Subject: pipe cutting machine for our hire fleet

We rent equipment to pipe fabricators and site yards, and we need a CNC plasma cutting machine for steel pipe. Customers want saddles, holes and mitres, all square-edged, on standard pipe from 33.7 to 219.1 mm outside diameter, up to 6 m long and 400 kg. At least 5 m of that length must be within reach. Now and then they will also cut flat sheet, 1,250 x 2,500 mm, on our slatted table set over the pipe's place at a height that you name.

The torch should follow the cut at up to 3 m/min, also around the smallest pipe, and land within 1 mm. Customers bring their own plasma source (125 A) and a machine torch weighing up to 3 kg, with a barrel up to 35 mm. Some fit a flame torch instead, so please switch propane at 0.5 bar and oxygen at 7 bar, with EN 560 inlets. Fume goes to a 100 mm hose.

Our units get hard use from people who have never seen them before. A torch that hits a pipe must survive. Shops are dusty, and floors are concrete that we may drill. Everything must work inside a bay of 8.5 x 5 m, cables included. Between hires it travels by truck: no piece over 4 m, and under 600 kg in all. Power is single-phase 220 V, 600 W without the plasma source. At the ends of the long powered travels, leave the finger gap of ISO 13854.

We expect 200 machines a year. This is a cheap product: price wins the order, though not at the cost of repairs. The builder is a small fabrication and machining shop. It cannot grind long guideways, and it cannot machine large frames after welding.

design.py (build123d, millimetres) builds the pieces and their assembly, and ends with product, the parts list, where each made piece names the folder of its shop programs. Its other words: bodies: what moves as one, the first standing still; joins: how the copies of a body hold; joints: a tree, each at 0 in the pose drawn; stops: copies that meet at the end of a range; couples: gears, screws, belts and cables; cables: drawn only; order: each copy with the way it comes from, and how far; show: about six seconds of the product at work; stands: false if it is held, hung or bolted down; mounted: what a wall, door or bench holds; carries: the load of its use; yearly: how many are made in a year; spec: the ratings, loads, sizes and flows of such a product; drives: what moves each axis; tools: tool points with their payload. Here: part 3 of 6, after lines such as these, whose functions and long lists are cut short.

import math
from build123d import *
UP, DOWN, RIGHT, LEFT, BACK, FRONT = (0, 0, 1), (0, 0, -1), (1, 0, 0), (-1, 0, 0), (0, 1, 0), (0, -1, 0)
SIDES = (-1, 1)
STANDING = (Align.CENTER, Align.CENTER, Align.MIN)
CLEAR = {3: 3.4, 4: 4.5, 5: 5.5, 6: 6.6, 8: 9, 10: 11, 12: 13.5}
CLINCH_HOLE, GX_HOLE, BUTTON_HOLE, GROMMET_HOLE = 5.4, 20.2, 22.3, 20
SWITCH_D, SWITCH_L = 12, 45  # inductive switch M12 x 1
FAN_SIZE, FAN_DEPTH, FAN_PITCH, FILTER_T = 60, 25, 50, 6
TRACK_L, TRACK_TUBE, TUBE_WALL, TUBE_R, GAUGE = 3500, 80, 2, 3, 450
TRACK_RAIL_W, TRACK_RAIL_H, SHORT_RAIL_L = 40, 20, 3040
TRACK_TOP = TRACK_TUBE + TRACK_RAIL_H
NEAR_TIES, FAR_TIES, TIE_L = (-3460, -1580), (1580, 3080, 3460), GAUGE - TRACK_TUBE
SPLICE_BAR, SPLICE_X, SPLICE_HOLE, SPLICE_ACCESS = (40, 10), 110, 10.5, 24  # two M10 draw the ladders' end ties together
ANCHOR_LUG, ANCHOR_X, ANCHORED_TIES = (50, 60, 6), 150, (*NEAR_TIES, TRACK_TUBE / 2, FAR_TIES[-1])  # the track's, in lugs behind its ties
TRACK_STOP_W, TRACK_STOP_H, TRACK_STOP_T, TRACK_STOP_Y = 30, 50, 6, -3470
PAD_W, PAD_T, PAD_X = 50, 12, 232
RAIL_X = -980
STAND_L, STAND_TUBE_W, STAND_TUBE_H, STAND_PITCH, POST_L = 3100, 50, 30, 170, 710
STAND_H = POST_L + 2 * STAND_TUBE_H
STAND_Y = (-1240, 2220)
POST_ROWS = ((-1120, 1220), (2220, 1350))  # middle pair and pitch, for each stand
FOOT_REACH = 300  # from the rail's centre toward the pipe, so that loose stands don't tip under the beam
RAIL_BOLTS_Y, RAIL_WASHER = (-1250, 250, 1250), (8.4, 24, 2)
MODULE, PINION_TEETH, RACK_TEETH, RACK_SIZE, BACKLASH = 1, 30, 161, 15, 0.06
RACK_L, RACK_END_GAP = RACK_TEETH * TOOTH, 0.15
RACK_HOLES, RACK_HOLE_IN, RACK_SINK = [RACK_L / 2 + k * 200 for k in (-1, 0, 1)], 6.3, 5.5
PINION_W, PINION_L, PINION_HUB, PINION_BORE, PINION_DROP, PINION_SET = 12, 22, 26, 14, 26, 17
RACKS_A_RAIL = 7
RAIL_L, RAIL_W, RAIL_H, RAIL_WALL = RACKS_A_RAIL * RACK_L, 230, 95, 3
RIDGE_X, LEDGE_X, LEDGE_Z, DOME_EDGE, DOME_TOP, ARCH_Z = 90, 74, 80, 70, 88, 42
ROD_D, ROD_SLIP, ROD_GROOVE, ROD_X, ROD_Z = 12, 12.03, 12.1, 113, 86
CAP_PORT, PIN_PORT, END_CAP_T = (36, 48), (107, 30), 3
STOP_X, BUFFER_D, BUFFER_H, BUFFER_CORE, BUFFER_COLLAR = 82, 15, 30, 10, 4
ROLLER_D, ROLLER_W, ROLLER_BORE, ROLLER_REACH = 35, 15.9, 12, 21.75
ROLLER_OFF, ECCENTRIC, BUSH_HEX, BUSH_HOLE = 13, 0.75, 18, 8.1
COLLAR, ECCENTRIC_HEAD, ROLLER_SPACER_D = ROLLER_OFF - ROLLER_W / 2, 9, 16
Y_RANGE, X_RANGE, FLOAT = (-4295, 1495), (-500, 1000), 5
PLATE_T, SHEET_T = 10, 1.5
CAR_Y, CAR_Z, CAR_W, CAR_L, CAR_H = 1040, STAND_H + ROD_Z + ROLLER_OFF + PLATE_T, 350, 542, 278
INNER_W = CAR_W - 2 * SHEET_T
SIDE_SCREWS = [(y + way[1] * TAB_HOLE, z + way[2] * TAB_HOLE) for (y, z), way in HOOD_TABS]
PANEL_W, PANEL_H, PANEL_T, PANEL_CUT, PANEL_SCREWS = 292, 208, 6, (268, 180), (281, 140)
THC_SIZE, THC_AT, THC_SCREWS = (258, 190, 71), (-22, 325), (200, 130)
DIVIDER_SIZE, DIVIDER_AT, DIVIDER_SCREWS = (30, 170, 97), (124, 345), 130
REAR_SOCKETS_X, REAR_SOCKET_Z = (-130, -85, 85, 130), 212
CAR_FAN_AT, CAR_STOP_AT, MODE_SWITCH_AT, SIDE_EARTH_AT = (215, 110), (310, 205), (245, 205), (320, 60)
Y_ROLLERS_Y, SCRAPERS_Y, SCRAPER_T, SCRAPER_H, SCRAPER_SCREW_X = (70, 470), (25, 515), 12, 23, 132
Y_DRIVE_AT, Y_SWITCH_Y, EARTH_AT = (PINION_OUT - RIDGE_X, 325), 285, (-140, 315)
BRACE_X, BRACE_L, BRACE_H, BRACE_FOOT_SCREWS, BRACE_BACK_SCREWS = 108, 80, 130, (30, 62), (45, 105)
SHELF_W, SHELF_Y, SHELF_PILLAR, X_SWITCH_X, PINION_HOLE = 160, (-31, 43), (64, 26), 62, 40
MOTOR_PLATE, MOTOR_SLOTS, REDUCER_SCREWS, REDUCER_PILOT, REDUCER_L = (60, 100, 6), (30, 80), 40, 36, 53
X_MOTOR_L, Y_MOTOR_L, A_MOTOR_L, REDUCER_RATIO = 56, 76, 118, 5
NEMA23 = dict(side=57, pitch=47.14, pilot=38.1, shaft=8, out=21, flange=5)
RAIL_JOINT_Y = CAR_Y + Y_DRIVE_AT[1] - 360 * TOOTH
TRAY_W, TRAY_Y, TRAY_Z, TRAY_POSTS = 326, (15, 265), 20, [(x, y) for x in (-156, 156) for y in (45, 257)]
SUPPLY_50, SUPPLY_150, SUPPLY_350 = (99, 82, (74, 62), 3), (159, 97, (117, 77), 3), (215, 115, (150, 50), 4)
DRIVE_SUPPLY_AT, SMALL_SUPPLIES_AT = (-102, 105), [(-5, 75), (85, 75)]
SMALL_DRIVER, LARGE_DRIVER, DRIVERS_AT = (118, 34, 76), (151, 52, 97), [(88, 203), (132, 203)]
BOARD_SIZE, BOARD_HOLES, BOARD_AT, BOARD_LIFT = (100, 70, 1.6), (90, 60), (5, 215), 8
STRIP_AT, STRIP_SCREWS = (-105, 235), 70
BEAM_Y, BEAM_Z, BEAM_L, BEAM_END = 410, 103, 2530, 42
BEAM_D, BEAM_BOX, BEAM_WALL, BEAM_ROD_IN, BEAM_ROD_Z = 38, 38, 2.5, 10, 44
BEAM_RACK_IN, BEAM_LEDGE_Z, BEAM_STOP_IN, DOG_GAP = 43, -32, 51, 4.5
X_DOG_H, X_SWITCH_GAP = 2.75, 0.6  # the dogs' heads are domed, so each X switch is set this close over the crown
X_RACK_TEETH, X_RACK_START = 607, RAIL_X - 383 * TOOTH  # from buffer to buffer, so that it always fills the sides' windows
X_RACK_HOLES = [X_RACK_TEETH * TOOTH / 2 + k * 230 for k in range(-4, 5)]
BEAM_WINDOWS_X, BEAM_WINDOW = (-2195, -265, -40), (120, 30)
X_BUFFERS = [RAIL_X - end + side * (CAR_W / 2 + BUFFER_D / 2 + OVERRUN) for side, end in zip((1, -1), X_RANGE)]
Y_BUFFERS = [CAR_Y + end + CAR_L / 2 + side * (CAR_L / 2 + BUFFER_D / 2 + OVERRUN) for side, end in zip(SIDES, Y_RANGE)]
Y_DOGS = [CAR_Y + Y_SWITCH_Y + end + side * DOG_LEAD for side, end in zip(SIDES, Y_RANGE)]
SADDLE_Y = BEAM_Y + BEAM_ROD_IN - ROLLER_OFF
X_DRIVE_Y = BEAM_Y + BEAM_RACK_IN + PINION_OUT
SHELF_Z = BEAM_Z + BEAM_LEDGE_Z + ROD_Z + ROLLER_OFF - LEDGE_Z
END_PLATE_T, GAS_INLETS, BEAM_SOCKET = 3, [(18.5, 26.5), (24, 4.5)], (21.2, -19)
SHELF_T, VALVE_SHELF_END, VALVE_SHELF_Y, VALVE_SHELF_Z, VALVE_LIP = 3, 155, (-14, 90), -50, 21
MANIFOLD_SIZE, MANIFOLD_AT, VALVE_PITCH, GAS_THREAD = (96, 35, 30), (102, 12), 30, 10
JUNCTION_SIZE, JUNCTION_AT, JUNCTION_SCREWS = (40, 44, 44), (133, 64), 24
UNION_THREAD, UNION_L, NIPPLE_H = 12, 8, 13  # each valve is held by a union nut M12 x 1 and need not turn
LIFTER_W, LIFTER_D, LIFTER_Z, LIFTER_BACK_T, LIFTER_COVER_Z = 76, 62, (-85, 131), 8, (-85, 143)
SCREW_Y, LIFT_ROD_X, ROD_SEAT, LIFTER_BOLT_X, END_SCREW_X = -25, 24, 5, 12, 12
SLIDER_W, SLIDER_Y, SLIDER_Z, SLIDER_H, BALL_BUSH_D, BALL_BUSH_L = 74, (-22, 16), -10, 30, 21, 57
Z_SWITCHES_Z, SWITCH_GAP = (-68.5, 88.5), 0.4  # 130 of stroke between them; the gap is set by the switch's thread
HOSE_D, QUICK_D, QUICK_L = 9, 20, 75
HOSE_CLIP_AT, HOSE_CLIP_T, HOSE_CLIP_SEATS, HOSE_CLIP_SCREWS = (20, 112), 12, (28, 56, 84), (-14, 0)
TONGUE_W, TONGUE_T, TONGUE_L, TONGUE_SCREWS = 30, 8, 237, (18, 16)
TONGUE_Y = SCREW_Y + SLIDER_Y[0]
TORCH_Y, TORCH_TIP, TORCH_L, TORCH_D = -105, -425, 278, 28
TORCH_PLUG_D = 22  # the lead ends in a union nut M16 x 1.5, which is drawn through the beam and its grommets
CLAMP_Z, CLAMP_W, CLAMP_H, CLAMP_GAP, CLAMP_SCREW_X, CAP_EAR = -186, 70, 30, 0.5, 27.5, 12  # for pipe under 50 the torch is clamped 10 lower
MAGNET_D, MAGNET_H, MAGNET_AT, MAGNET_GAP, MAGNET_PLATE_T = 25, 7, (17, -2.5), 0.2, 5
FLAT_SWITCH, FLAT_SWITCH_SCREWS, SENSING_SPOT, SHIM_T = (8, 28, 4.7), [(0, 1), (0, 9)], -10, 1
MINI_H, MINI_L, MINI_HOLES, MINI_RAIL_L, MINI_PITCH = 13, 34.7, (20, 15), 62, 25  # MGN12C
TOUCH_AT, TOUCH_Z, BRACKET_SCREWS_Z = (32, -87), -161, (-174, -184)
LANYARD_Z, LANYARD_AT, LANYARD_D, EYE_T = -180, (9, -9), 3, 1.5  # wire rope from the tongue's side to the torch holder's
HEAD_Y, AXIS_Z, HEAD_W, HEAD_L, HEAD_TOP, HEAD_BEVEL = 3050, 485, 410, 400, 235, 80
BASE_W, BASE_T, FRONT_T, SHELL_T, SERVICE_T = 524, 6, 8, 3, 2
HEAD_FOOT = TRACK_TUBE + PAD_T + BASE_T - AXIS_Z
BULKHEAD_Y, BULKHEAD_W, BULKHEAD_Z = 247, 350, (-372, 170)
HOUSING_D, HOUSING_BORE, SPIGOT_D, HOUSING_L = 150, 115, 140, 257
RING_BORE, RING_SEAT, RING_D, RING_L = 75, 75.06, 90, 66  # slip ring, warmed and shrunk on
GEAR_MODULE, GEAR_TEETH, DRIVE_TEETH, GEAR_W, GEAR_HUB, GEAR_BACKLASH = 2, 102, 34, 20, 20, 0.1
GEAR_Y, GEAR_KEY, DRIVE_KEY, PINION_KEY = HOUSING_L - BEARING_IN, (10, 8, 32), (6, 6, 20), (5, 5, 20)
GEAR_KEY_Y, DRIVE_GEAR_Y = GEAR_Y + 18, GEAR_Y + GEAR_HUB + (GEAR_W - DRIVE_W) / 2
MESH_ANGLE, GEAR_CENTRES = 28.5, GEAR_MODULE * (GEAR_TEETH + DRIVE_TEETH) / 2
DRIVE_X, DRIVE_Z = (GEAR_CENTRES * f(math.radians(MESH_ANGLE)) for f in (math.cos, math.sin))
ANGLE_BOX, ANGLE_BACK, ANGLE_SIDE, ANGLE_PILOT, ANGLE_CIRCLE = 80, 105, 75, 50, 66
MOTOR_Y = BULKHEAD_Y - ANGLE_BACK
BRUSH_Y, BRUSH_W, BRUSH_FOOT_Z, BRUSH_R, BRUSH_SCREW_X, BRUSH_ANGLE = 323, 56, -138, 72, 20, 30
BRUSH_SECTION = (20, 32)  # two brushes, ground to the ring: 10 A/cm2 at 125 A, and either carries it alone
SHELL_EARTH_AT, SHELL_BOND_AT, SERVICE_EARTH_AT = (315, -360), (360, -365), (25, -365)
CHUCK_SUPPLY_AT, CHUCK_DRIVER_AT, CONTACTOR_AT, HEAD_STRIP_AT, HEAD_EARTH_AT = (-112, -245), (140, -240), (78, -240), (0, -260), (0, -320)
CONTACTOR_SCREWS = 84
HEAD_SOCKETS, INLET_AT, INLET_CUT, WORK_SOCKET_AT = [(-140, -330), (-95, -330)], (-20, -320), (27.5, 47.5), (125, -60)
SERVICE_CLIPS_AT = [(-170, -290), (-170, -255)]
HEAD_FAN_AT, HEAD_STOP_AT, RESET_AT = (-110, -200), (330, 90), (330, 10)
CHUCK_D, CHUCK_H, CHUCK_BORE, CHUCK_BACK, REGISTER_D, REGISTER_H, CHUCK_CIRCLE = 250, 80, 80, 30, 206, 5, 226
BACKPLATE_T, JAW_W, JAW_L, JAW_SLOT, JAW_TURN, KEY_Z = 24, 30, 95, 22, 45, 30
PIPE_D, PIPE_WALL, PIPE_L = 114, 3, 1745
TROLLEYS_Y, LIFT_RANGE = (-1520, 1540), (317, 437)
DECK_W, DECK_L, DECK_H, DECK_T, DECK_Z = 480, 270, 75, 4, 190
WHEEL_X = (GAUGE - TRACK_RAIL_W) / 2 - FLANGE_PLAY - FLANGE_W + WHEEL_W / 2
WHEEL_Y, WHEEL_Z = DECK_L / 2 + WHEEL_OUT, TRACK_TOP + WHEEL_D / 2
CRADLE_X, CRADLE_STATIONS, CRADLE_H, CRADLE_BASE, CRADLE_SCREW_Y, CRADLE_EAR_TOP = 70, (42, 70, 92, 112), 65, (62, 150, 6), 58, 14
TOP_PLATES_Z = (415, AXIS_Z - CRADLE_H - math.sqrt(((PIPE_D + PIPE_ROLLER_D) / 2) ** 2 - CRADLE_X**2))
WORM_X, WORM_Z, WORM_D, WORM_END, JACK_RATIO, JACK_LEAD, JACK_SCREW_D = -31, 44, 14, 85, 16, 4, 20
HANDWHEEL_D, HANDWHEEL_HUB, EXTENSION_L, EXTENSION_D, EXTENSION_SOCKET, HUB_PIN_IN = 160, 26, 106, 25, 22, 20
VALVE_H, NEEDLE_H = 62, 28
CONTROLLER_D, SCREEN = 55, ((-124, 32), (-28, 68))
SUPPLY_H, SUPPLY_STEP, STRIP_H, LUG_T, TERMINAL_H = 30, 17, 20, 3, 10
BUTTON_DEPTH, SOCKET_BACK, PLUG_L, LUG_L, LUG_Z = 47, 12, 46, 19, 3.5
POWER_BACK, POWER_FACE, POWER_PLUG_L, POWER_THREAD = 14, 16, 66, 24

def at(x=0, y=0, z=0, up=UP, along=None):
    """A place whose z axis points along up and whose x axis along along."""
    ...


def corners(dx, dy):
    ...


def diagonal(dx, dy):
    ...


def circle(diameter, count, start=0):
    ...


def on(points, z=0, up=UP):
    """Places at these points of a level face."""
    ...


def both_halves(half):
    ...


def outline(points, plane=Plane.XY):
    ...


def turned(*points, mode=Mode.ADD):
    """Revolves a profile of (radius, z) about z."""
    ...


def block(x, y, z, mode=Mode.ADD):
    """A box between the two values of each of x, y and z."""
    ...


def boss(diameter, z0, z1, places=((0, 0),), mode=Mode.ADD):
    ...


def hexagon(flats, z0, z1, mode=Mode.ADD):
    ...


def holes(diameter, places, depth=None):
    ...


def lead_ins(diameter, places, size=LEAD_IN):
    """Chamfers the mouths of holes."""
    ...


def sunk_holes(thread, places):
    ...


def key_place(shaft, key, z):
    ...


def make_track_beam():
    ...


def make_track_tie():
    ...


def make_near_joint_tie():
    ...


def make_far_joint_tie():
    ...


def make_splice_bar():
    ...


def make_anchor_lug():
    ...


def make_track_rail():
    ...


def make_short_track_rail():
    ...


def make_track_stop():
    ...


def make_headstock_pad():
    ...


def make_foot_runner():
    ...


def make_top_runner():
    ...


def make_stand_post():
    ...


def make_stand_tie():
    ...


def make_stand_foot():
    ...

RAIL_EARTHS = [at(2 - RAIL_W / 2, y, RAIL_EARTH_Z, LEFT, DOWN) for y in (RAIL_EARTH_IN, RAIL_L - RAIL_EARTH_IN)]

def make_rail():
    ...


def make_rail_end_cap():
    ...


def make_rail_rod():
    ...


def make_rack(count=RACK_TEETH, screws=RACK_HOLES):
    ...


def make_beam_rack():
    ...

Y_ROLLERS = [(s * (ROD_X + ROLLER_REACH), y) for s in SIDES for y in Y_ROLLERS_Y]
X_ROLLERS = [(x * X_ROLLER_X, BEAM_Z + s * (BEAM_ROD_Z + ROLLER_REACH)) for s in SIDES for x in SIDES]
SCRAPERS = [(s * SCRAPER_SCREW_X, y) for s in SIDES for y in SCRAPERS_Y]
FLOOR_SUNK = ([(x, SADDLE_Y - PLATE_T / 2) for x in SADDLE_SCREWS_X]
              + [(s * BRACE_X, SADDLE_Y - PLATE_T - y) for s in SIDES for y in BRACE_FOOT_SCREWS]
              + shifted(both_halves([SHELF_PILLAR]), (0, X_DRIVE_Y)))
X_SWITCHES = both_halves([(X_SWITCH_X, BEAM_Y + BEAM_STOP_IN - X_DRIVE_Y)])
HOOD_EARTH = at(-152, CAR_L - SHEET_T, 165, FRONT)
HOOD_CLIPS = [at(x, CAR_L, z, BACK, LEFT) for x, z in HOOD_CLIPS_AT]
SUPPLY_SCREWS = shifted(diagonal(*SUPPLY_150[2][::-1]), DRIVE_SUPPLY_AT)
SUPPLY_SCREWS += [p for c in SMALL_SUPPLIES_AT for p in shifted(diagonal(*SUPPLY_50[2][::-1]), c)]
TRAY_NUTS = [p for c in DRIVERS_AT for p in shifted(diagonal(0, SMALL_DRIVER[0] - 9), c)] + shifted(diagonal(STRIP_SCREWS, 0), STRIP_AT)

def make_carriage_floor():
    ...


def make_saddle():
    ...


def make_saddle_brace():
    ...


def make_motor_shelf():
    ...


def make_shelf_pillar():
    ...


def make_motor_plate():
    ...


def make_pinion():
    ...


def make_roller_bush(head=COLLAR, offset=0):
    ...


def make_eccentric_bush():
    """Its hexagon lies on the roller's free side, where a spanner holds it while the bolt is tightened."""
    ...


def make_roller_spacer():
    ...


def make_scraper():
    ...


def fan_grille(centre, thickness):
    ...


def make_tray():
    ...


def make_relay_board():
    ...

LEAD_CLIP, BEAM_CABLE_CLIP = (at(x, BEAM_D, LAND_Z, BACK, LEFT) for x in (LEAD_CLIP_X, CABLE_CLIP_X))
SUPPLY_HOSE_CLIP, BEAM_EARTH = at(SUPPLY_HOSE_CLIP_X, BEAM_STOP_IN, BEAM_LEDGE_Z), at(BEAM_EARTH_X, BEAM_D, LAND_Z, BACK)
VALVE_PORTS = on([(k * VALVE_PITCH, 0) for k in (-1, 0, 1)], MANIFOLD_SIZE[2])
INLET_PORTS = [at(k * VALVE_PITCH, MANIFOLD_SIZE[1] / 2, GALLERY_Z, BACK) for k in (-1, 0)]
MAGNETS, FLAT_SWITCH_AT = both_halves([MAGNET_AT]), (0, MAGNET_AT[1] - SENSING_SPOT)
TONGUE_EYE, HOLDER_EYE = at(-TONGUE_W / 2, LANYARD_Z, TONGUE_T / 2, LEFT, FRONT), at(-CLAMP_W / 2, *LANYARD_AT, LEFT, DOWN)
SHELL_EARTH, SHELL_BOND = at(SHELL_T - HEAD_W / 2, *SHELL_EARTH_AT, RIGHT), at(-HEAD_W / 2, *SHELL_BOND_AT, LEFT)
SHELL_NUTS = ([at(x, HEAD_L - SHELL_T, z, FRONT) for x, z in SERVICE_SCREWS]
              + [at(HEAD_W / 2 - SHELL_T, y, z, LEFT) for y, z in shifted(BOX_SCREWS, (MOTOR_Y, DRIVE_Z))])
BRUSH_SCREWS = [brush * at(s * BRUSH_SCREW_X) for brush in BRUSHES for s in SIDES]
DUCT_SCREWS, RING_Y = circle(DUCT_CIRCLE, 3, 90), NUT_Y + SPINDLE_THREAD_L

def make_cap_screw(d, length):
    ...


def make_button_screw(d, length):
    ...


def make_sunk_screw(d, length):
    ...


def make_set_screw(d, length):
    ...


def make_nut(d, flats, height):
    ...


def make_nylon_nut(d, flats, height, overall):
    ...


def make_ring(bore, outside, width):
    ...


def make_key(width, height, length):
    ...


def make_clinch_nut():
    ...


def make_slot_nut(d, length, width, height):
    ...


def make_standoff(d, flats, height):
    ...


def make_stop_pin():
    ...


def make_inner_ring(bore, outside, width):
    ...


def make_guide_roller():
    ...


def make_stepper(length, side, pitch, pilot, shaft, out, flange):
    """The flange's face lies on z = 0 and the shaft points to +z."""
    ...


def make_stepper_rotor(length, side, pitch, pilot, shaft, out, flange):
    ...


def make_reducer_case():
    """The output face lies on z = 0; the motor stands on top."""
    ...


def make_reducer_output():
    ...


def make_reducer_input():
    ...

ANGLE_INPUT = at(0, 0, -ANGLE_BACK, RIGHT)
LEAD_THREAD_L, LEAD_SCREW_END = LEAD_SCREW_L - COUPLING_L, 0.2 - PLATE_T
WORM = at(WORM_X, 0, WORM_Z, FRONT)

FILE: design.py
def make_handwheel():
    """The hub's outer face lies on z = 0."""
    rim = HANDWHEEL_D / 2 - 6
    with BuildPart() as wheel:
        boss(14, 1, 45, circle(2 * rim, 1, 220))
        fillet(wheel.edges().group_by(Axis.Z)[-1], 5)
        boss(3.6, -5, 1, circle(2 * rim, 1, 220))
        with BuildSketch(Plane.XZ), Locations((rim, -7)):
            RectangleRounded(12, 14, 4)
        revolve(axis=Axis.Z)
        with BuildSketch(Plane.XY.offset(-9.5)), PolarLocations(0, 3, 100):
            Polygon((8, -10), (rim, -6), (rim, 6), (8, 10), align=None)
        extrude(amount=5)
        boss(30, -HANDWHEEL_HUB, 0)
        holes(WORM_D, [(0, 0)])
        holes(4, [at(0, 0, -HUB_PIN_IN, RIGHT)], 16)
    return wheel.part


# ---------------------------------------------------------------- chuck, torch and valves


def jaw_section(plane, play):
    half = JAW_W / 2 + play
    return outline(both_halves([(half, -JAW_SLOT - play), (half, -14 + play), (half - 5, -14 + play), (half - 5, -6 - play), (half, -6 - play),
                                (half, play)]), plane)


KEY_SOCKET = Rot(0, 0, 60) * at(CHUCK_D / 2, 0, KEY_Z, RIGHT)


def make_chuck_body():
    with BuildPart() as body:
        turned((CHUCK_BORE / 2, REGISTER_H + 0.5), (REGISTER_D / 2, REGISTER_H + 0.5), (REGISTER_D / 2, 0), (CHUCK_D / 2, 0),
               (CHUCK_D / 2, CHUCK_H - 3), (CHUCK_D / 2 - 3, CHUCK_H), (CHUCK_BORE / 2, CHUCK_H))
        for turn in (0, 120, 240):
            extrude(jaw_section(Plane(Rot(0, 0, turn) * at(0, 0, CHUCK_H, RIGHT)), 0.03), CHUCK_D, mode=Mode.SUBTRACT)
            holes(30, [Rot(0, 0, turn) * KEY_SOCKET], 2)
            with Locations(Rot(0, 0, turn) * KEY_SOCKET):
                Box(12.2, 12.2, 36, mode=Mode.SUBTRACT)
        holes(12, on(circle(CHUCK_CIRCLE, 3, 30), 0, DOWN), 22)
    return body.part


def make_chuck_jaw():
    """Its gripping face lies on x = 0 and the chuck's face on z = 0; the steps grip large pipe from inside."""
    steps = [(0, 0), (JAW_L, 0), (JAW_L, 14), (66, 14), (66, 28), (36, 28), (36, 42), (0, 42)]
    with BuildPart() as jaw:
        extrude(jaw_section(Plane.YZ, 0), JAW_L)
        extrude(outline(steps, Plane.XZ), JAW_W / 2, both=True)
        for s in SIDES:
            extrude(outline([(0, s * 4), (8, s * (JAW_W / 2 + 1)), (0, s * (JAW_W / 2 + 1))]), 50, both=True, mode=Mode.SUBTRACT)
        for x, z in ((21, 42), (80, 14)):  # the top jaw's screws
            holes(20, [at(x, 0, z)], 6)
            boss(18, z - 6, z - 1, [(x, 0)])
            holes(10, [at(x, 0, z)], 6)
    return jaw.part


def make_chuck_key():
    with BuildPart() as key:
        block((-6, 6), (-6, 6), (-18, 2))
        boss(18, 2, 175)
        boss(10, -55, 55, [at(0, 0, 160, BACK)])
    return key.part


def make_torch_tube():
    with BuildPart() as tube:
        boss(TORCH_D, 77, TORCH_L)
        chamfer(tube.edges().group_by(Axis.Z)[-1], 1)
    return tube.part


def make_torch_head():
    with BuildPart() as head:
        turned((0, 49), (20, 49), (20, 73), (17, 77), (0, 77))
    return head.part


def make_torch_cup():
    with BuildPart() as cup:
        turned((0, 9), (10, 9), (16, 16), (19, 38), (19, 49), (0, 49))
    return cup.part


def make_torch_nozzle():
    with BuildPart() as nozzle:
        turned((0.75, 0), (3, 0), (6, 9), (0.75, 9))
    return nozzle.part


def make_torch_plug():
    with BuildPart() as plug:
        turned((0, 0), (TORCH_PLUG_D / 2, 0), (TORCH_PLUG_D / 2, 26), (6, 30), (6, 32), (0, 32))
        hexagon(19, 32, 48)
        holes(16, [at(z=48)], 11)
    return plug.part


def barb(z, way=1):
    profile = [(0, 0), (3.5, 0), (3.5, 1.5), *[(r, 5 * k) for k in (1, 2, 3) for r in (3, 3.5)], (2.8, 20), (0, 20)]
    turned(*[(r, z + way * along) for r, along in profile])


def make_ferrule():
    """Crimped over hose and barb; the hose is drawn from the barb's tip on."""
    hose = HOSE_D / 2
    with BuildPart() as ferrule:
        turned((3.5, 0), (hose + 0.6, 0), (hose + 0.6, 20), (hose, 20), (hose, 1.5), (3.5, 1.5))
    return ferrule.part


def make_hose_tail():
    with BuildPart() as tail:
        boss(GAS_THREAD, -7, 0)
        hexagon(14, 0, 5)
        barb(5)
        holes(4, [(0, 0)])
    return tail.part


def make_gas_inlet(thread):
    """The supply hose's union nut screws on outside."""
    with BuildPart() as inlet:
        boss(GAS_THREAD, -7, 0)
        hexagon(17, 0, 5)
        boss(thread, 5, 16)
        barb(-7, -1)
        holes(4, [(0, 0)])
        lead_ins(4, [at(z=16)], thread / 2 - 3.5)
    return inlet.part


def make_gas_coupling():
    """The hose's barb points to +z; it stays shut until a flame torch's pin is pushed in at the other end."""
    with BuildPart() as coupling:
        boss(QUICK_D, -QUICK_L, 0)
        chamfer(coupling.edges().filter_by(GeomType.CIRCLE), 1)
        barb(0)
        holes(7, [at(0, 0, -QUICK_L, DOWN)], 18)
        holes(4, [at(z=20)], 30)
    return coupling.part


def make_valve_nipple():
    with BuildPart() as nipple:
        boss(GAS_THREAD, -7, 0)
        hexagon(14, 0, NIPPLE_H - UNION_L)
        boss(UNION_THREAD, NIPPLE_H - UNION_L, NIPPLE_H)
        holes(3, [(0, 0)])
    return nipple.part


def union_tail(z):
    turned((0, z), (5, z), (5, z + 2), (4, z + 2), (4, z + 5), (0, z + 5))


def make_union_nut():
    """It is captive on a valve's tail, whose seat lies on z = 0."""
    with BuildPart() as nut:
        hexagon(17, 1 - UNION_L, 4)
        boss(UNION_THREAD, -UNION_L, 2, mode=Mode.SUBTRACT)
        holes(8.2, [(0, 0)])
    return nut.part


def make_screw_plug():
    with BuildPart() as plug:
        boss(GAS_THREAD, -7, 0)
        boss(14, 0, 3)
        hexagon(5, -2, 3, Mode.SUBTRACT)
    return plug.part


def make_solenoid_valve():
    with BuildPart() as valve:
        union_tail(NIPPLE_H)
        block((-10, 10), (-10, 10), (NIPPLE_H + 5, VALVE_H - UNION_L))
        boss(UNION_THREAD, VALVE_H - UNION_L, VALVE_H)
        holes(3, [(0, 0)])
    return valve.part


def make_solenoid_coil():
    with BuildPart() as coil:
        block((10, 36), (-11, 11), (VALVE_H - 39, VALVE_H - 10))
        fillet(coil.edges().filter_by(Axis.X), 3)
    return coil.part


def make_needle_valve():
    with BuildPart() as valve:
        union_tail(0)
        hexagon(16, 5, NEEDLE_H)
        boss(6, 0, 20, [at(0, 0, NEEDLE_H - 11, FRONT)])
        boss(18, 20, 28, [at(0, 0, NEEDLE_H - 11, FRONT)])
        barb(NEEDLE_H)
        holes(3, [(0, 0)])
    return valve.part


# ---------------------------------------------------------------- electric units


def make_controller():
    """The bezel's back lies on z = 0."""
    with BuildPart() as unit:
        with BuildSketch():
            RectangleRounded(PANEL_W, PANEL_H, 4)
        extrude(amount=PANEL_T)
        Box(PANEL_CUT[0] - 2, PANEL_CUT[1] - 2, CONTROLLER_D, align=(Align.CENTER, Align.CENTER, Align.MAX))
        block(*SCREEN, (PANEL_T - 1.5, PANEL_T), Mode.SUBTRACT)
        block((-122, -109.5), (-74, -68.9), (PANEL_T - 9, PANEL_T), Mode.SUBTRACT)  # USB-A socket
        holes(4, on(corners(*PANEL_SCREWS), 0, DOWN), 5)
    return unit.part


def make_screen():
    with BuildPart() as screen:
        block(*SCREEN, (PANEL_T - 1.5, PANEL_T - 0.5))
    return screen.part


def make_keypad():
    fields = [((-48, -48), 20, (8, 1)), ((-28, -70), 20, (6, 1)), ((92, 31.5), 21, (4, 5)), ((81.5, -42), 21, (3, 2)), ((92, -73.5), 21, (4, 1))]
    with BuildPart() as keys:
        for centre, pitch, count in fields:
            with Locations((*centre, PANEL_T)), GridLocations(pitch, pitch, *count):
                Box(14, 13, 1, align=STANDING)
        boss(20, PANEL_T, PANEL_T + 1, [(123.5, -42)])
    return keys.part


def make_height_controller():
    width, depth, height = THC_SIZE
    with BuildPart() as unit:
        Box(width, depth, height, align=STANDING)
        fillet(unit.edges().filter_by(Axis.Y), 2)
        block((4 - width / 2, width / 2 - 4), (-depth / 2, 2 - depth / 2), (4, height - 4), Mode.SUBTRACT)
        boss(16, 0, 14, [at(-8, 2 - depth / 2, 48, FRONT)])
        holes(4, on(corners(*THC_SCREWS), 0, DOWN), 5)
    return unit.part


def make_height_controller_keys():
    """The two voltage read-outs and the keys."""
    face = 2 - THC_SIZE[1] / 2
    with BuildPart() as keys:
        for x, width, height in ((-86, 38, 18), (-50, 12, 12), (28, 12, 12), (60, 24, 12), (86, 14, 14)):
            with Locations(*[at(x, face, z, FRONT) for z in (24, 49)]):
                Box(width, height, 1, align=STANDING)
    return keys.part


def make_voltage_divider():
    width, _, height = DIVIDER_SIZE
    with BuildPart() as unit:
        Box(*DIVIDER_SIZE, align=STANDING)
        fillet(unit.edges().filter_by(Axis.Z), 2)
        boss(12, 0, 9, [at(width / 2, 50, z, RIGHT) for z in (24, 46, 68)])
        boss(8, height, height + 14)
        wings = both_halves([(5, height + 10), (19, height + 32), (12, height + 36), (1, height + 18)])
        extrude(outline(wings, Plane.XZ), 2, both=True)
        holes(4, on(diagonal(0, DIVIDER_SCREWS), 0, DOWN), 5)
    return unit.part


def make_supply(length, width, pitch, thread):
    """The terminals lie at +x."""
    with BuildPart() as unit:
        Box(length, width, SUPPLY_H, align=STANDING)
        block((length / 2 - 17, length / 2), (-width / 2, width / 2), (SUPPLY_STEP, SUPPLY_H), Mode.SUBTRACT)
        with Locations((length / 2 - 9, 0, SUPPLY_STEP)), GridLocations(0, 9.5, 1, 8):
            Box(16, 1.5, 6, align=STANDING)
        with Locations((-8, 0, SUPPLY_H)), GridLocations(12, 0, length // 16, 1):
            Box(5, width - 20, 2, mode=Mode.SUBTRACT)
        holes(thread, on(corners(*pitch), 0, DOWN), thread + 1)
    return unit.part


def make_driver(length, width, height):
    """It stands on its edge, with the terminals on top."""
    with BuildPart() as unit:
        Box(length, width, LUG_T, align=STANDING)
        Box(length - 20, width, height - 10, align=STANDING)
        with Locations((0, width / 2, LUG_T)), GridLocations(10, 0, (length - 30) // 10, 1):
            Box(6, 16, height, align=STANDING, mode=Mode.SUBTRACT)
        with Locations((0, -5, height - 10)), GridLocations(44, 0, 2, 1):
            Box(36, 12, 10, align=STANDING)
        holes(CLEAR[4], diagonal(length - 9, 0))
    return unit.part


def make_terminal_strip():
    with BuildPart() as strip:
        Box(STRIP_SCREWS + 10, 24, LUG_T, align=STANDING)
        with GridLocations(10, 0, 6, 1):
            Box(9, 24, STRIP_H, align=STANDING)
        holes(CLEAR[4], diagonal(STRIP_SCREWS, 0))
    return strip.part


def make_contactor():
    with BuildPart() as unit:
        Box(45, CONTACTOR_SCREWS + 10, LUG_T, align=STANDING)
        Box(45, 72, 55, align=STANDING)
        Box(45, 40, 80, align=STANDING)
        holes(CLEAR[4], diagonal(0, CONTACTOR_SCREWS))
    return unit.part


def make_fan():
    """Frame, struts and hub in one; the rotor's blades are drawn flat."""
    with BuildPart() as fan:
        with BuildSketch():
            RectangleRounded(FAN_SIZE, FAN_SIZE, 4)
            Circle(FAN_SIZE / 2 - 1.5, mode=Mode.SUBTRACT)
            Circle(15)
            with PolarLocations(22, 7):
                Rectangle(15, 1.5)
        extrude(amount=FAN_DEPTH)
        holes(4, corners(FAN_PITCH, FAN_PITCH))
    return fan.part


def make_fan_filter():
    with BuildPart() as frame:
        with BuildSketch():
            RectangleRounded(FAN_SIZE + 4, FAN_SIZE + 4, 4)
        extrude(amount=FILTER_T)
        fan_grille((0, 0), FILTER_T)  # the mat inside is left out
    return frame.part


def button_barrel(top):
    """The collar seats on z = 0; the contacts lie in the barrel's end."""
    turned((0, -BUTTON_DEPTH), (10, -BUTTON_DEPTH), (10, -14), (11, -13), (11, 0), (14.5, 0), (14.5, 10), (9, 10), (9, top), (0, top))


def make_button(head):
    with BuildPart() as button:
        button_barrel(head / 2.5)
        boss(head, head / 2.5, 0.8 * head)
        fillet(button.edges().group_by(Axis.Z)[-1], head / 5)
    return button.part


def make_mode_switch():
    with BuildPart() as switch:
        button_barrel(13)
        block((-3, 3), (-13, 13), (13, 26))
    return switch.part


def make_switch():
    """The sensing face lies on z = 0."""
    with BuildPart() as switch:
        boss(SWITCH_D, 0, SWITCH_L - 7)
        boss(10, SWITCH_L - 7, SWITCH_L)
    return switch.part


def make_flat_switch():
    """It senses toward +z; its lead leaves toward +y."""
    with BuildPart() as switch:
        Box(*FLAT_SWITCH, align=STANDING)
        sunk_holes(3, on(FLAT_SWITCH_SCREWS, FLAT_SWITCH[2]))
        holes(6, [at(0, SENSING_SPOT, FLAT_SWITCH[2])], 0.05)
    return switch.part


def make_socket():
    """The flange lies against the panel's back, on z = 0."""
    with BuildPart() as socket:
        turned((0, -SOCKET_BACK), (9, -SOCKET_BACK), (9, -2.5), (12, -2.5), (12, 0), (10, 0), (10, 13), (8.5, 13), (8.5, 1), (0, 1))
        block((-1, 1), (7.5, 9), (1, 13))  # key
    return socket.part


def make_plug():
    with BuildPart() as plug:
        turned((0, 1), (8.4, 1), (8.4, 13), (10, 13), (10, 6), (11.75, 6), (11.75, 17), (10.5, 17), (10.5, 34), (7, 38), (7, PLUG_L), (0, PLUG_L))
        block((-1.2, 1.2), (7.3, 9), (1, 13), Mode.SUBTRACT)
    return plug.part


POWER_PINS = [*circle(11, 6, 30), (0, 0)]


def power_contacts(female, face):
    """Sockets sunk in a keyed nose, or pins in a shroud; the earth pin in the middle is the longest."""
    key, pins = [face * at(8.6)], [face * pin for pin in on(POWER_PINS)]
    if female:
        boss(17, 0, 11.8, [face])
        boss(2.2, 0.5, 11.8, pins, Mode.SUBTRACT)
        boss(2.4, 0, 11.8, key, Mode.SUBTRACT)
    else:
        boss(17.2, -12, 0, [face], Mode.SUBTRACT)
        boss(2, -12, -4, pins[:-1])
        boss(2, -12, -1.5, pins[-1:] + key)


def make_power_socket(female):
    """The flange lies on the panel's outside, on z = 0."""
    with BuildPart() as socket:
        boss(20, -POWER_BACK, 0)
        boss(28, 0, 3)
        boss(POWER_THREAD, 3, POWER_FACE)
        power_contacts(female, at(z=POWER_FACE))
    return socket.part


def make_power_plug(female):
    with BuildPart() as plug:
        turned((0, POWER_FACE), (POWER_THREAD / 2, POWER_FACE), (POWER_THREAD / 2, 8), (15, 8), (15, 24), (13, 24), (13, 50), (8, 55),
               (8, POWER_PLUG_L), (0, POWER_PLUG_L))
        power_contacts(female, at(0, 0, POWER_FACE, DOWN))
    return plug.part


def make_mains_inlet():
    width, height = INLET_CUT
    with BuildPart() as inlet:
        Box(width + 3.5, height + 4, 3, align=STANDING)
        block((0.1 - width / 2, width / 2 - 0.1), (0.1 - height / 2, height / 2 - 0.1), (-24, 0))
        barbs = both_halves([(width / 2 - 1, -9), (width / 2 + 0.5, -SERVICE_T)])
        extrude(outline(barbs, Plane.XZ), 5, both=True)
        block((-12, 12), (4, 21), (-15, 3), Mode.SUBTRACT)
        block((-10, 10), (-20, -8), (3, 6))  # rocker
    return inlet.part


def make_grommet():
    hole = GROMMET_HOLE / 2
    with BuildPart() as grommet:
        turned((7.5, 2), (12.5, 2), (12.5, 0), (hole, 0), (hole, -SHEET_T), (12.5, -SHEET_T), (12.5, -SHEET_T - 2), (7.5, -SHEET_T - 2))
    return grommet.part


def make_window_grommet():
    length, width = BEAM_WINDOW
    with BuildPart() as grommet:
        for grow, z, height in ((3, 0, 1.5), (0, 0, -BEAM_WALL), (3, -BEAM_WALL, -1.5)):
            with BuildSketch(Plane.XY.offset(z)):
                SlotOverall(length + grow, width + grow)
                SlotOverall(length - 3, width - 3, mode=Mode.SUBTRACT)
            extrude(amount=height)
    return grommet.part


def make_earth_lug():
    """It lies on a lock washer; the barrel points to +x."""
    with BuildPart() as lug:
        boss(9.5, 0.6, 1.4)
        block((0, 12), (-2, 2), (0.6, 1.4))
        boss(5.4, 9, LUG_L, [at(0, 0, LUG_Z, RIGHT)])
        holes(5.3, [(0, 0)])
    return lug.part


def make_lanyard_eye():
    """It lies flat under its screw; the rope's ferrule points to +x."""
    with BuildPart() as eye:
        boss(10, 0, EYE_T)
        block((0, 12), (-2, 2), (0, EYE_T))
        boss(2 * LANYARD_D, 9, LUG_L, [at(0, 0, LUG_Z, RIGHT)])
        holes(CLEAR[4], [(0, 0)])
    return eye.part


def make_junction_box():
    with BuildPart() as box:
        Box(*JUNCTION_SIZE, align=STANDING)
        fillet(box.edges().filter_by(Axis.Z), 3)
        holes(4, on(diagonal(0, JUNCTION_SCREWS), 0, DOWN), 9)
    return box.part


def make_brush_holder():
    """An insulated holder with its spring inside; the brush points to +y."""
    thickness, width = BRUSH_SECTION
    with BuildPart() as holder:
        Box(BRUSH_W, 24, 5, align=STANDING)
        Box(thickness + 8, 44, width + 11, align=STANDING)
        add(make_brush(), mode=Mode.SUBTRACT)
        holes(CLEAR[4], diagonal(2 * BRUSH_SCREW_X, 0))
    return holder.part


def make_brush():
    thickness, width = BRUSH_SECTION
    with BuildPart() as brush:
        block((-thickness / 2, thickness / 2), (0, BRUSH_R), (7, 7 + width))
        holes(RING_D, [(0, BRUSH_R)])
    return brush.part


# ---------------------------------------------------------------- places


def spoke(angle):
    """A direction square to the pipe, as seen from the front."""
    return math.cos(math.radians(angle)), 0, math.sin(math.radians(angle))


def within(frames, places):
    return [frame * place for frame in frames for place in places]


CAR = at(RAIL_X, CAR_Y, CAR_Z)
TIP = at(0, CAR_Y + BEAM_Y, CAR_Z + BEAM_Z)
HEAD = at(0, HEAD_Y, AXIS_Z)
SPLICES = [at(s * SPLICE_X, TUBE_WALL, TRACK_TUBE / 2, BACK) for s in SIDES]
RAILS = [at(RAIL_X, RAIL_JOINT_Y + k * RAIL_L, STAND_H) for k in (-1, 0)]
RUNNERS_X = [RAIL_X + s * STAND_PITCH / 2 for s in SIDES]
RAIL_BOLTS = [(x, y + dy) for y in STAND_Y for x in RUNNERS_X for dy in RAIL_BOLTS_Y]
RAIL_CAPS = [RAILS[0] * at(up=FRONT), RAILS[1] * at(0, RAIL_L, 0, BACK, LEFT)]
RACKS = within(RAILS, [at(-RIDGE_X, (k + 1) * RACK_L, LEDGE_Z, UP, FRONT) for k in range(RACKS_A_RAIL)])
BEAM_RACK = TIP * at(X_RACK_START, BEAM_RACK_IN, BEAM_LEDGE_Z)

SADDLE = CAR * at(0, SADDLE_Y, 0, FRONT)
ROLLER_BOLTS = within([CAR], on(Y_ROLLERS, -PLATE_T, DOWN)) + within([SADDLE], on(X_ROLLERS, 0, DOWN))
ROLLERS = [bolt * Rot(0, 0, 90 * (k < 4)) * Pos(ECCENTRIC * (k % 4 > 1), 0) for k, bolt in enumerate(ROLLER_BOLTS)]
FIXED_BOLTS, ECCENTRIC_BOLTS, ECCENTRICS = ROLLER_BOLTS[:2] + ROLLER_BOLTS[4:6], ROLLER_BOLTS[2:4] + ROLLER_BOLTS[6:], ROLLERS[2:4] + ROLLERS[6:]
MOTOR_SHELF = CAR * at(0, X_DRIVE_Y, SHELF_Z)
DRIVES = [CAR * at(*Y_DRIVE_AT, 0, UP, LEFT), MOTOR_SHELF * at(0, 0, PLATE_T, UP, FRONT)]
REDUCERS = within(DRIVES, [at(z=MOTOR_PLATE[2])])
STEPPERS = within(REDUCERS, [at(0, 0, REDUCER_L, DOWN)])
PINIONS = within(DRIVES, [at(z=-PINION_DROP)])
TRAY = CAR * at(z=TRAY_Z + SHEET_T)
BOARD = TRAY * at(*BOARD_AT, BOARD_LIFT - SHEET_T)
DRIVE_SUPPLY = TRAY * at(*DRIVE_SUPPLY_AT, 0, UP, BACK)
CONTROL_SUPPLIES, DRIVERS = ([TRAY * at(x, y, 0, UP, BACK) for x, y in row] for row in (SMALL_SUPPLIES_AT, DRIVERS_AT))
LEFT_SIDE = CAR * at(-CAR_W / 2, 0, 0, RIGHT)
BEAM_TAIL = TIP * at(BEAM_END - BEAM_L - END_PLATE_T, 0, 0, RIGHT)
MANIFOLD = TIP * at(*MANIFOLD_AT, VALVE_SHELF_Z + SHELF_T)
VALVES = [MANIFOLD * port * Rot(0, 0, turn) for port, turn in zip(VALVE_PORTS, (90, 90, 0))]
JUNCTION = TIP * at(*JUNCTION_AT, VALVE_SHELF_Z + SHELF_T)
LIFTER_BACK = TIP * at(up=FRONT)
SCREW_FOOT = TIP * at(0, SCREW_Y, LIFTER_Z[0] + PLATE_T)
LIFT_MOTOR = TIP * at(0, SCREW_Y, LIFTER_Z[1])
SCREW_THRUST, COUPLING = SCREW_FOOT * at(0, 0, -PLATE_T, DOWN), SCREW_FOOT * at(z=LEAD_THREAD_L)
HOSE_CLIP = TIP * at(HOSE_CLIP_AT[0], 0, HOSE_CLIP_AT[1], RIGHT)
GAS_COUPLINGS = within([HOSE_CLIP], [at(y, 0, 10) for y in reversed(HOSE_CLIP_SEATS)])
SLIDER = TIP * at(0, SCREW_Y, SLIDER_Z)
TONGUE = TIP * at(0, TONGUE_Y, 0, FRONT)
FLOAT_GUIDE = TONGUE * at(0, CLAMP_Z, TONGUE_T)
MAGNET_FACE = FLOAT_GUIDE * at(z=MINI_H + MAGNET_PLATE_T)
COLLISION_SWITCH = MAGNET_FACE * at(*FLAT_SWITCH_AT, SHIM_T)
CLAMP = TIP * at(0, TORCH_Y, CLAMP_Z)
LANYARD_EYES = [TONGUE * TONGUE_EYE, CLAMP * HOLDER_EYE]
LANYARD_ENDS = within(LANYARD_EYES, [at(LUG_L, 0, LUG_Z, RIGHT)])
TORCH = TIP * at(0, TORCH_Y, TORCH_TIP)
LEAD_COIL, LINK_COIL = at(-2000, 2650), at(-1295, 3465)
TORCH_PLUG = LEAD_COIL * at(0, 160, TORCH_PLUG_D / 2, RIGHT)
BUFFERS = [at(RAIL_X + STOP_X, y, STAND_H + LEDGE_Z) for y in Y_BUFFERS] + [TIP * at(x, BEAM_STOP_IN, BEAM_LEDGE_Z) for x in X_BUFFERS]
FERRULES = (within([BEAM_TAIL], on(GAS_INLETS, 7)) + [MANIFOLD * port * at(z=5) for port in INLET_PORTS]
            + within(VALVES, [at(z=VALVE_H + NEEDLE_H)]) + GAS_COUPLINGS)
Z_SWITCH_FACE, TOUCH_FACE = SCREW_Y + SLIDER_Y[1] + SWITCH_GAP, CLAMP_Z + CLAMP_H / 2 + FLOAT + SWITCH_GAP
X_SWITCH_FACE = BEAM_Z + BEAM_LEDGE_Z + RACK_SIZE + X_DOG_H + X_SWITCH_GAP - SHELF_Z
# Each inductive switch, with the distance from its face to its lock nut: Y, two for X, two for Z, touch-down
SWITCHES = ([(at(RAIL_X + STOP_X, CAR_Y + Y_SWITCH_Y, STAND_H + LEDGE_Z + 6), CAR_Z - STAND_H - LEDGE_Z - 6)]
            + [(MOTOR_SHELF * p, PLATE_T - X_SWITCH_FACE) for p in on(X_SWITCHES, X_SWITCH_FACE)]
            + [(TIP * at(0, Z_SWITCH_FACE, z, BACK), -Z_SWITCH_FACE) for z in Z_SWITCHES_Z]
            + [(TIP * at(*TOUCH_AT, TOUCH_FACE), TOUCH_Z - TOUCH_FACE)])
HEAD_BASE = HEAD * at(0, HEAD_L / 2, HEAD_FOOT - BASE_T)
HEAD_FRONT = HEAD * at(up=FRONT)
BULKHEAD = HEAD * at(0, BULKHEAD_Y, 0, FRONT)
SERVICE = HEAD * at(0, HEAD_L + SERVICE_T, 0, FRONT)
SPINDLE = HEAD * at(0, 0, 0, BACK, spoke(MESH_ANGLE))
SPINDLE_ENDS = [SPINDLE, SPINDLE * at(0, 0, HOUSING_L, DOWN)]
CHUCK = HEAD * at(0, -CHUCK_BACK, 0, FRONT, spoke(MESH_ANGLE + JAW_TURN))
JAWS = [CHUCK * Rot(0, 0, turn) * at(PIPE_D / 2, 0, CHUCK_H) for turn in (0, 120, 240)]
ANGLE_DRIVE = HEAD * at(DRIVE_X, BULKHEAD_Y, DRIVE_Z, BACK)
DRIVE_SHAFT = HEAD * at(DRIVE_X, BULKHEAD_Y, DRIVE_Z, BACK, spoke(MESH_ANGLE + 180 / DRIVE_TEETH))
DRIVE_GEAR = DRIVE_SHAFT * at(z=DRIVE_GEAR_Y - BULKHEAD_Y)
CHUCK_MOTOR = ANGLE_DRIVE * ANGLE_INPUT * at(0, 0, ANGLE_SIDE, DOWN)
BOX_SEAT = HEAD * at(HEAD_W / 2, MOTOR_Y, DRIVE_Z, RIGHT)
DUCT = SERVICE * at(up=DOWN, along=LEFT)
SUPPLY_SEAT = BULKHEAD * at(*CHUCK_SUPPLY_AT, -FRONT_T, DOWN)
CHUCK_SUPPLY = BULKHEAD * at(*CHUCK_SUPPLY_AT, -FRONT_T - SHEET_T, DOWN, BACK)
CHUCK_DRIVER = BULKHEAD * at(*CHUCK_DRIVER_AT, -FRONT_T, DOWN, BACK)
CONTACTOR = BULKHEAD * at(*CONTACTOR_AT, -FRONT_T, DOWN, LEFT)
STRIPS = [TRAY * at(*STRIP_AT), BULKHEAD * at(*HEAD_STRIP_AT, -FRONT_T, DOWN, LEFT)]
# Carriage floor, bulkhead, beam and rails have an earth screw; each painted cover has a stud, listed with its sheet's thickness
EARTH_SCREWS = [CAR * at(*EARTH_AT, 0, UP, FRONT), BULKHEAD * at(*HEAD_EARTH_AT, -FRONT_T, DOWN, LEFT), TIP * BEAM_EARTH, *within(RAILS, RAIL_EARTHS)[1:]]
EARTH_STUDS = [(CAR * HOOD_EARTH, SHEET_T), *[(CAR * at(s * INNER_W / 2, *SIDE_EARTH_AT, (-s, 0, 0), FRONT), SHEET_T) for s in SIDES],
               (HEAD * SHELL_EARTH, SHELL_T), (SERVICE * at(*SERVICE_EARTH_AT, SERVICE_T, UP, LEFT), SERVICE_T), (HEAD * SHELL_BOND, SHELL_T)]
EARTHS = EARTH_SCREWS + [place for place, _ in EARTH_STUDS]
INLET = SERVICE * at(*INLET_AT, 0, DOWN)
POWER_INLET, POWER_OUTLET = CAR * at(REAR_SOCKETS_X[0], CAR_L, REAR_SOCKET_Z, BACK), SERVICE * at(*HEAD_SOCKETS[0], 0, DOWN)
# Sockets and buttons, each with the thickness of its panel
SOCKETS = ([(CAR * at(x, CAR_L - SHEET_T, REAR_SOCKET_Z, BACK), SHEET_T) for x in REAR_SOCKETS_X[1:]]
           + [(BEAM_TAIL * at(*BEAM_SOCKET, END_PLATE_T, DOWN), END_PLATE_T)]
           + [(SERVICE * p, SERVICE_T) for p in on([HEAD_SOCKETS[1], WORK_SOCKET_AT], SERVICE_T, DOWN)])
BUTTONS = ([(CAR * at(-CAR_W / 2, *p, LEFT), SHEET_T) for p in (MODE_SWITCH_AT, CAR_STOP_AT)]
           + [(HEAD * at(-HEAD_W / 2, *p, LEFT), SHELL_T) for p in (HEAD_STOP_AT, RESET_AT)])
MODE_SWITCH, CAR_STOP, HEAD_STOP, RESET = (place for place, _ in BUTTONS)
PANEL_CLIPS = [SERVICE * at(x, z, 0, DOWN, LEFT) for x, z in SERVICE_CLIPS_AT]
POWER_CLIPS, SIGNAL_CLIPS = ([CAR * HOOD_CLIPS[k], PANEL_CLIPS[k]] for k in (0, 1))
BEAM_CABLE_CLIPS, LEAD_CLIPS = [CAR * HOOD_CLIPS[2], TIP * BEAM_CABLE_CLIP], within([TIP], [LEAD_CLIP, SUPPLY_HOSE_CLIP])
DECKS = [at(0, y, DECK_Z) for y in TROLLEYS_Y]
TOPS = [at(0, y, z) for y, z in zip(TROLLEYS_Y, TOP_PLATES_Z)]
WHEELS = [at(s * WHEEL_X, y + end * WHEEL_Y, WHEEL_Z, (s, 0, 0)) for y in TROLLEYS_Y for s in SIDES for end in SIDES]
CRADLES = within(TOPS, on(both_halves([(CRADLE_X, 0)])))
PIPE_ROLLERS = within(CRADLES, [at(0, 0, CRADLE_H, BACK)])
HUBS = WHEELS + PIPE_ROLLERS
EXTENSION = DECKS[1] * WORM * at(z=WORM_END - EXTENSION_SOCKET + 2)
HANDWHEEL = EXTENSION * at(z=EXTENSION_L)


def placed(piece, places):
    return [place * piece for place in places]


if __name__ == "__main__":
    m4x6, m4x8, m4x10 = (make_button_screw(4, length) for length in (6, 8, 10))
    m5x8, m5x12, m6x16, m3x6 = make_cap_screw(5, 8), make_cap_screw(5, 12), make_cap_screw(6, 16), make_cap_screw(3, 6)
    sunk_m3, sunk_m4, sunk_m5, key_screw = make_sunk_screw(3, 8), make_sunk_screw(4, 16), make_sunk_screw(5, 14), make_set_screw(5, 6)
    fan, socket, small_supply = make_fan(), make_socket(), make_supply(*SUPPLY_50)
    union_nut, gas_coupling, m3x8, button_m6 = make_union_nut(), make_gas_coupling(), make_cap_screw(3, 8), make_button_screw(6, 16)
    assembly = Compound(children=[
        *placed(make_track_beam(), [at(s * GAUGE / 2, end * TRACK_L / 2) for end in SIDES for s in SIDES]),  # Track beam
        *placed(make_track_tie(), [at(0, y, 0, UP, BACK) for y in NEAR_TIES + FAR_TIES]),  # Track tie
        at(0, -TRACK_TUBE / 2, 0, UP, BACK) * make_near_joint_tie(),  # Near joint tie-1
        at(0, TRACK_TUBE / 2, 0, UP, BACK) * make_far_joint_tie(),  # Far joint tie-1
        at(0, -TUBE_WALL, TRACK_TUBE / 2, FRONT) * make_splice_bar(),  # Splice bar-1
        *placed(make_ring(10.5, 20, 2), SPLICES),  # Splice washer
        *placed(make_cap_screw(10, 20), within(SPLICES, [at(z=2)])),  # Splice bolt
        *placed(make_anchor_lug(), [at(s * ANCHOR_X, y + TRACK_TUBE / 2) for y in ANCHORED_TIES for s in SIDES]),  # Anchor lug
        *placed(make_track_rail(), [at(s * GAUGE / 2, -TRACK_L / 2, TRACK_TUBE) for s in SIDES]),  # Track rail
        *placed(make_short_track_rail(), [at(s * GAUGE / 2, SHORT_RAIL_L / 2, TRACK_TUBE) for s in SIDES]),  # Short track rail
        *placed(make_track_stop(), [at(s * GAUGE / 2, TRACK_STOP_Y, TRACK_TOP, FRONT) for s in SIDES]),  # Track stop
        *placed(make_headstock_pad(), [at(s * PAD_X, HEAD_Y + HEAD_L / 2, TRACK_TUBE) for s in SIDES]),  # Headstock pad
        *placed(make_foot_runner(), [at(x, y) for y in STAND_Y for x in RUNNERS_X]),  # Foot runner
        *placed(make_top_runner(), [at(x, y, STAND_H - STAND_TUBE_H) for y in STAND_Y for x in RUNNERS_X]),  # Top runner
        *placed(make_stand_post(), [at(x, y + k * pitch - STAND_TUBE_W / 2, STAND_H / 2, BACK)
                                    for y, pitch in POST_ROWS for x in RUNNERS_X for k in (-1, 0, 1)]),  # Stand post
        *placed(make_stand_tie(), [at(RAIL_X, tie, z, UP, BACK) for y, (middle, _) in zip(STAND_Y, POST_ROWS) for z in (0, STAND_H - STAND_TUBE_H)
                                   for tie in (middle, *[y + s * (STAND_L - STAND_TUBE_W) / 2 for s in SIDES])]),  # Stand tie
        *placed(make_stand_foot(), [at(RAIL_X + (FOOT_REACH + (STAND_PITCH + STAND_TUBE_W) / 2) / 2, middle + s * pitch, 0, UP, BACK)
                                    for middle, pitch in POST_ROWS for s in SIDES]),  # Stand foot
        *placed(make_rail(), RAILS),  # Rail
        *placed(make_rail_rod(), within(RAILS, [at(s * ROD_X, 0, ROD_Z, BACK) for s in SIDES])),  # Rail rod
        *placed(make_ring(3, 5.06, 40), [RAILS[1] * at(x, -20, z, BACK) for x, z in both_halves([PIN_PORT])]),  # Rail dowel
        *placed(make_slot_nut(8, 22, 13.5, 6.4), [at(x, y, STAND_H + 4.5, DOWN, BACK) for x, y in RAIL_BOLTS]),  # Rail nut
        *placed(make_ring(*RAIL_WASHER), on(RAIL_BOLTS, STAND_H - TUBE_WALL, DOWN)),  # Rail washer
        *placed(make_cap_screw(8, 16), on(RAIL_BOLTS, STAND_H - TUBE_WALL - RAIL_WASHER[2], DOWN)),  # Rail bolt
        *placed(make_rail_end_cap(), RAIL_CAPS),  # Rail end cap
        *placed(button_m6, within(RAIL_CAPS, on(both_halves([CAP_PORT]), END_CAP_T))),  # End cap screw
        *placed(make_rack(), RACKS),  # Rack
        BEAM_RACK * make_beam_rack(),  # Beam rack-1
        *placed(make_cap_screw(5, 16), [rack * at(x, RACK_HOLE_IN, RACK_SIZE - RACK_SINK)
                                        for racks, row in ((RACKS, RACK_HOLES), ([BEAM_RACK], X_RACK_HOLES)) for rack in racks
                                        for x in row]),  # Rack screw
        *placed(m5x8, [at(RAIL_X + STOP_X, y, STAND_H + LEDGE_Z) for y in Y_DOGS]),  # Rail dog
        *placed(make_stop_pin(), BUFFERS),  # Stop pin
        *placed(make_ring(BUFFER_CORE, BUFFER_D, BUFFER_H - BUFFER_COLLAR), within(BUFFERS, [at(z=BUFFER_COLLAR)])),  # Buffer

        CAR * make_carriage_floor(),  # Carriage floor-1
        SADDLE * make_saddle(),  # Saddle-1
        *placed(make_saddle_brace(), [CAR * at(s * BRACE_X, SADDLE_Y - PLATE_T, 0, LEFT, FRONT) for s in SIDES]),  # Saddle brace
        *placed(make_shelf_pillar(), within([MOTOR_SHELF], on(both_halves([SHELF_PILLAR]), -SHELF_Z))),  # Shelf pillar
        MOTOR_SHELF * make_motor_shelf(),  # Motor shelf-1
        *placed(make_sunk_screw(6, 20), within([CAR], on(FLOOR_SUNK, -PLATE_T, DOWN))
                + [SADDLE * at(s * BRACE_X, z, 0, DOWN) for s in SIDES for z in BRACE_BACK_SCREWS]
                + within([MOTOR_SHELF], on(both_halves([SHELF_PILLAR]), PLATE_T))),  # Chassis screw
        *placed(make_roller_bush(), FIXED_BOLTS),  # Roller bush
        *placed(make_roller_spacer(), ECCENTRIC_BOLTS),  # Roller spacer
        *placed(make_eccentric_bush(), within(ECCENTRICS, [at(0, 0, COLLAR + ROLLER_W + ECCENTRIC_HEAD, DOWN)])),  # Eccentric bush
        *placed(make_inner_ring(ROLLER_BORE, ROLLER_D, ROLLER_W), within(ROLLERS, [at(z=COLLAR)])),  # Guide roller inner
        *placed(make_guide_roller(), within(ROLLERS, [at(z=COLLAR)])),  # Guide roller
        *placed(make_ring(8.4, 17, 4), within(FIXED_BOLTS, [at(z=COLLAR + ROLLER_W)])),  # Roller washer
        *placed(make_cap_screw(8, 45), within(FIXED_BOLTS, [at(z=COLLAR + ROLLER_W + 4)])),  # Roller bolt
        *placed(make_cap_screw(8, 50), within(ECCENTRIC_BOLTS, [at(z=COLLAR + ROLLER_W + ECCENTRIC_HEAD)])),  # Eccentric bolt
        *placed(make_nylon_nut(8, 13, 6.8, 9.2), within(ROLLER_BOLTS, [at(0, 0, -PLATE_T, DOWN)])),  # Roller nut
        *placed(make_scraper(), [CAR * at(x, y, -PLATE_T, *((FRONT, RIGHT) if x > 0 else (BACK, LEFT))) for x, y in SCRAPERS]),  # Scraper
        *placed(make_cap_screw(4, 30), within([CAR], on(SCRAPERS, -PLATE_T - SCRAPER_H, DOWN))),  # Scraper screw
        *placed(make_motor_plate(), DRIVES),  # Motor plate
        *placed(m6x16, within(REDUCERS, on(corners(*MOTOR_SLOTS)))),  # Motor plate screw
        *placed(make_reducer_case(), REDUCERS),  # Reducer
        *placed(make_reducer_output(), REDUCERS),  # Reducer output
        *placed(make_reducer_input(), REDUCERS),  # Reducer input
        *placed(sunk_m5, within(DRIVES, on(corners(REDUCER_SCREWS, REDUCER_SCREWS), 0, DOWN))),  # Reducer screw
        STEPPERS[0] * make_stepper(Y_MOTOR_L, **NEMA23),  # Y motor-1
        STEPPERS[0] * make_stepper_rotor(Y_MOTOR_L, **NEMA23),  # Y rotor-1
        STEPPERS[1] * make_stepper(X_MOTOR_L, **NEMA23),  # X motor-1
        STEPPERS[1] * make_stepper_rotor(X_MOTOR_L, **NEMA23),  # X rotor-1
        *placed(m5x12, within(STEPPERS, on(corners(NEMA23["pitch"], NEMA23["pitch"]), -NEMA23["flange"], DOWN))),  # Motor screw
        *placed(make_pinion(), PINIONS),  # Pinion
        *placed(make_key(*PINION_KEY), within(PINIONS, [key_place(PINION_BORE, PINION_KEY, PINION_L / 2)])),  # Pinion key
        *placed(key_screw, within(PINIONS, [at(0, PINION_HUB / 2, PINION_SET, BACK)])),  # Pinion set screw
        *placed(make_switch(), [p for p, _ in SWITCHES]),  # Inductive switch
        *placed(make_nut(SWITCH_D, 17, 4), [p * at(z=z) for p, z in SWITCHES]),  # Switch nut
        *placed(make_standoff(4, 7, TRAY_Z), within([CAR], on(TRAY_POSTS))),  # Tray standoff
        CAR * at(z=TRAY_Z) * make_tray(),  # Tray-1
        *placed(m4x8, within([TRAY], on(TRAY_POSTS) + on(TRAY_NUTS, LUG_T))),  # Tray screw
        *placed(make_clinch_nut(), within([TRAY], on(TRAY_NUTS, -SHEET_T, DOWN))
                + [CAR * at(s * (INNER_W / 2 - SHEET_T), y, z, (-s, 0, 0)) for s in SIDES for y, z in SIDE_SCREWS]
                + within([HEAD], SHELL_NUTS + within(BRUSH_SCREWS, [at(0, 0, -SHELF_T, DOWN)]))
                + within([CAR], within(HOOD_CLIPS, [at(0, 0, -SHEET_T, DOWN)]))
                + within([SERVICE], on(SERVICE_CLIPS_AT + DUCT_SCREWS, SERVICE_T))),  # Clinch nut
        DRIVE_SUPPLY * make_supply(*SUPPLY_150),  # Drive supply-1
        *placed(small_supply, CONTROL_SUPPLIES),  # Control supply
        *placed(make_button_screw(3, 5), within([TRAY], on(SUPPLY_SCREWS, -SHEET_T, DOWN))),  # Supply screw
        *placed(make_driver(*SMALL_DRIVER), DRIVERS),  # Stepper driver
        *placed(make_terminal_strip(), STRIPS),  # Terminal strip
        *placed(make_ring(3, 4.2, BOARD_LIFT), within([BOARD], on(corners(*BOARD_HOLES), -BOARD_LIFT))),  # Board standoff
        BOARD * make_relay_board(),  # Relay board-1
        *placed(m3x6, within([BOARD], on(corners(*BOARD_HOLES), BOARD_SIZE[2]))),  # Board screw
        *placed(make_ring(5.3, 10, 0.6), EARTHS),  # Earth lock washer
        *placed(make_earth_lug(), EARTHS),  # Earth lug
        *placed(m5x8, within(EARTH_SCREWS, [at(z=1.4)])),  # Earth screw
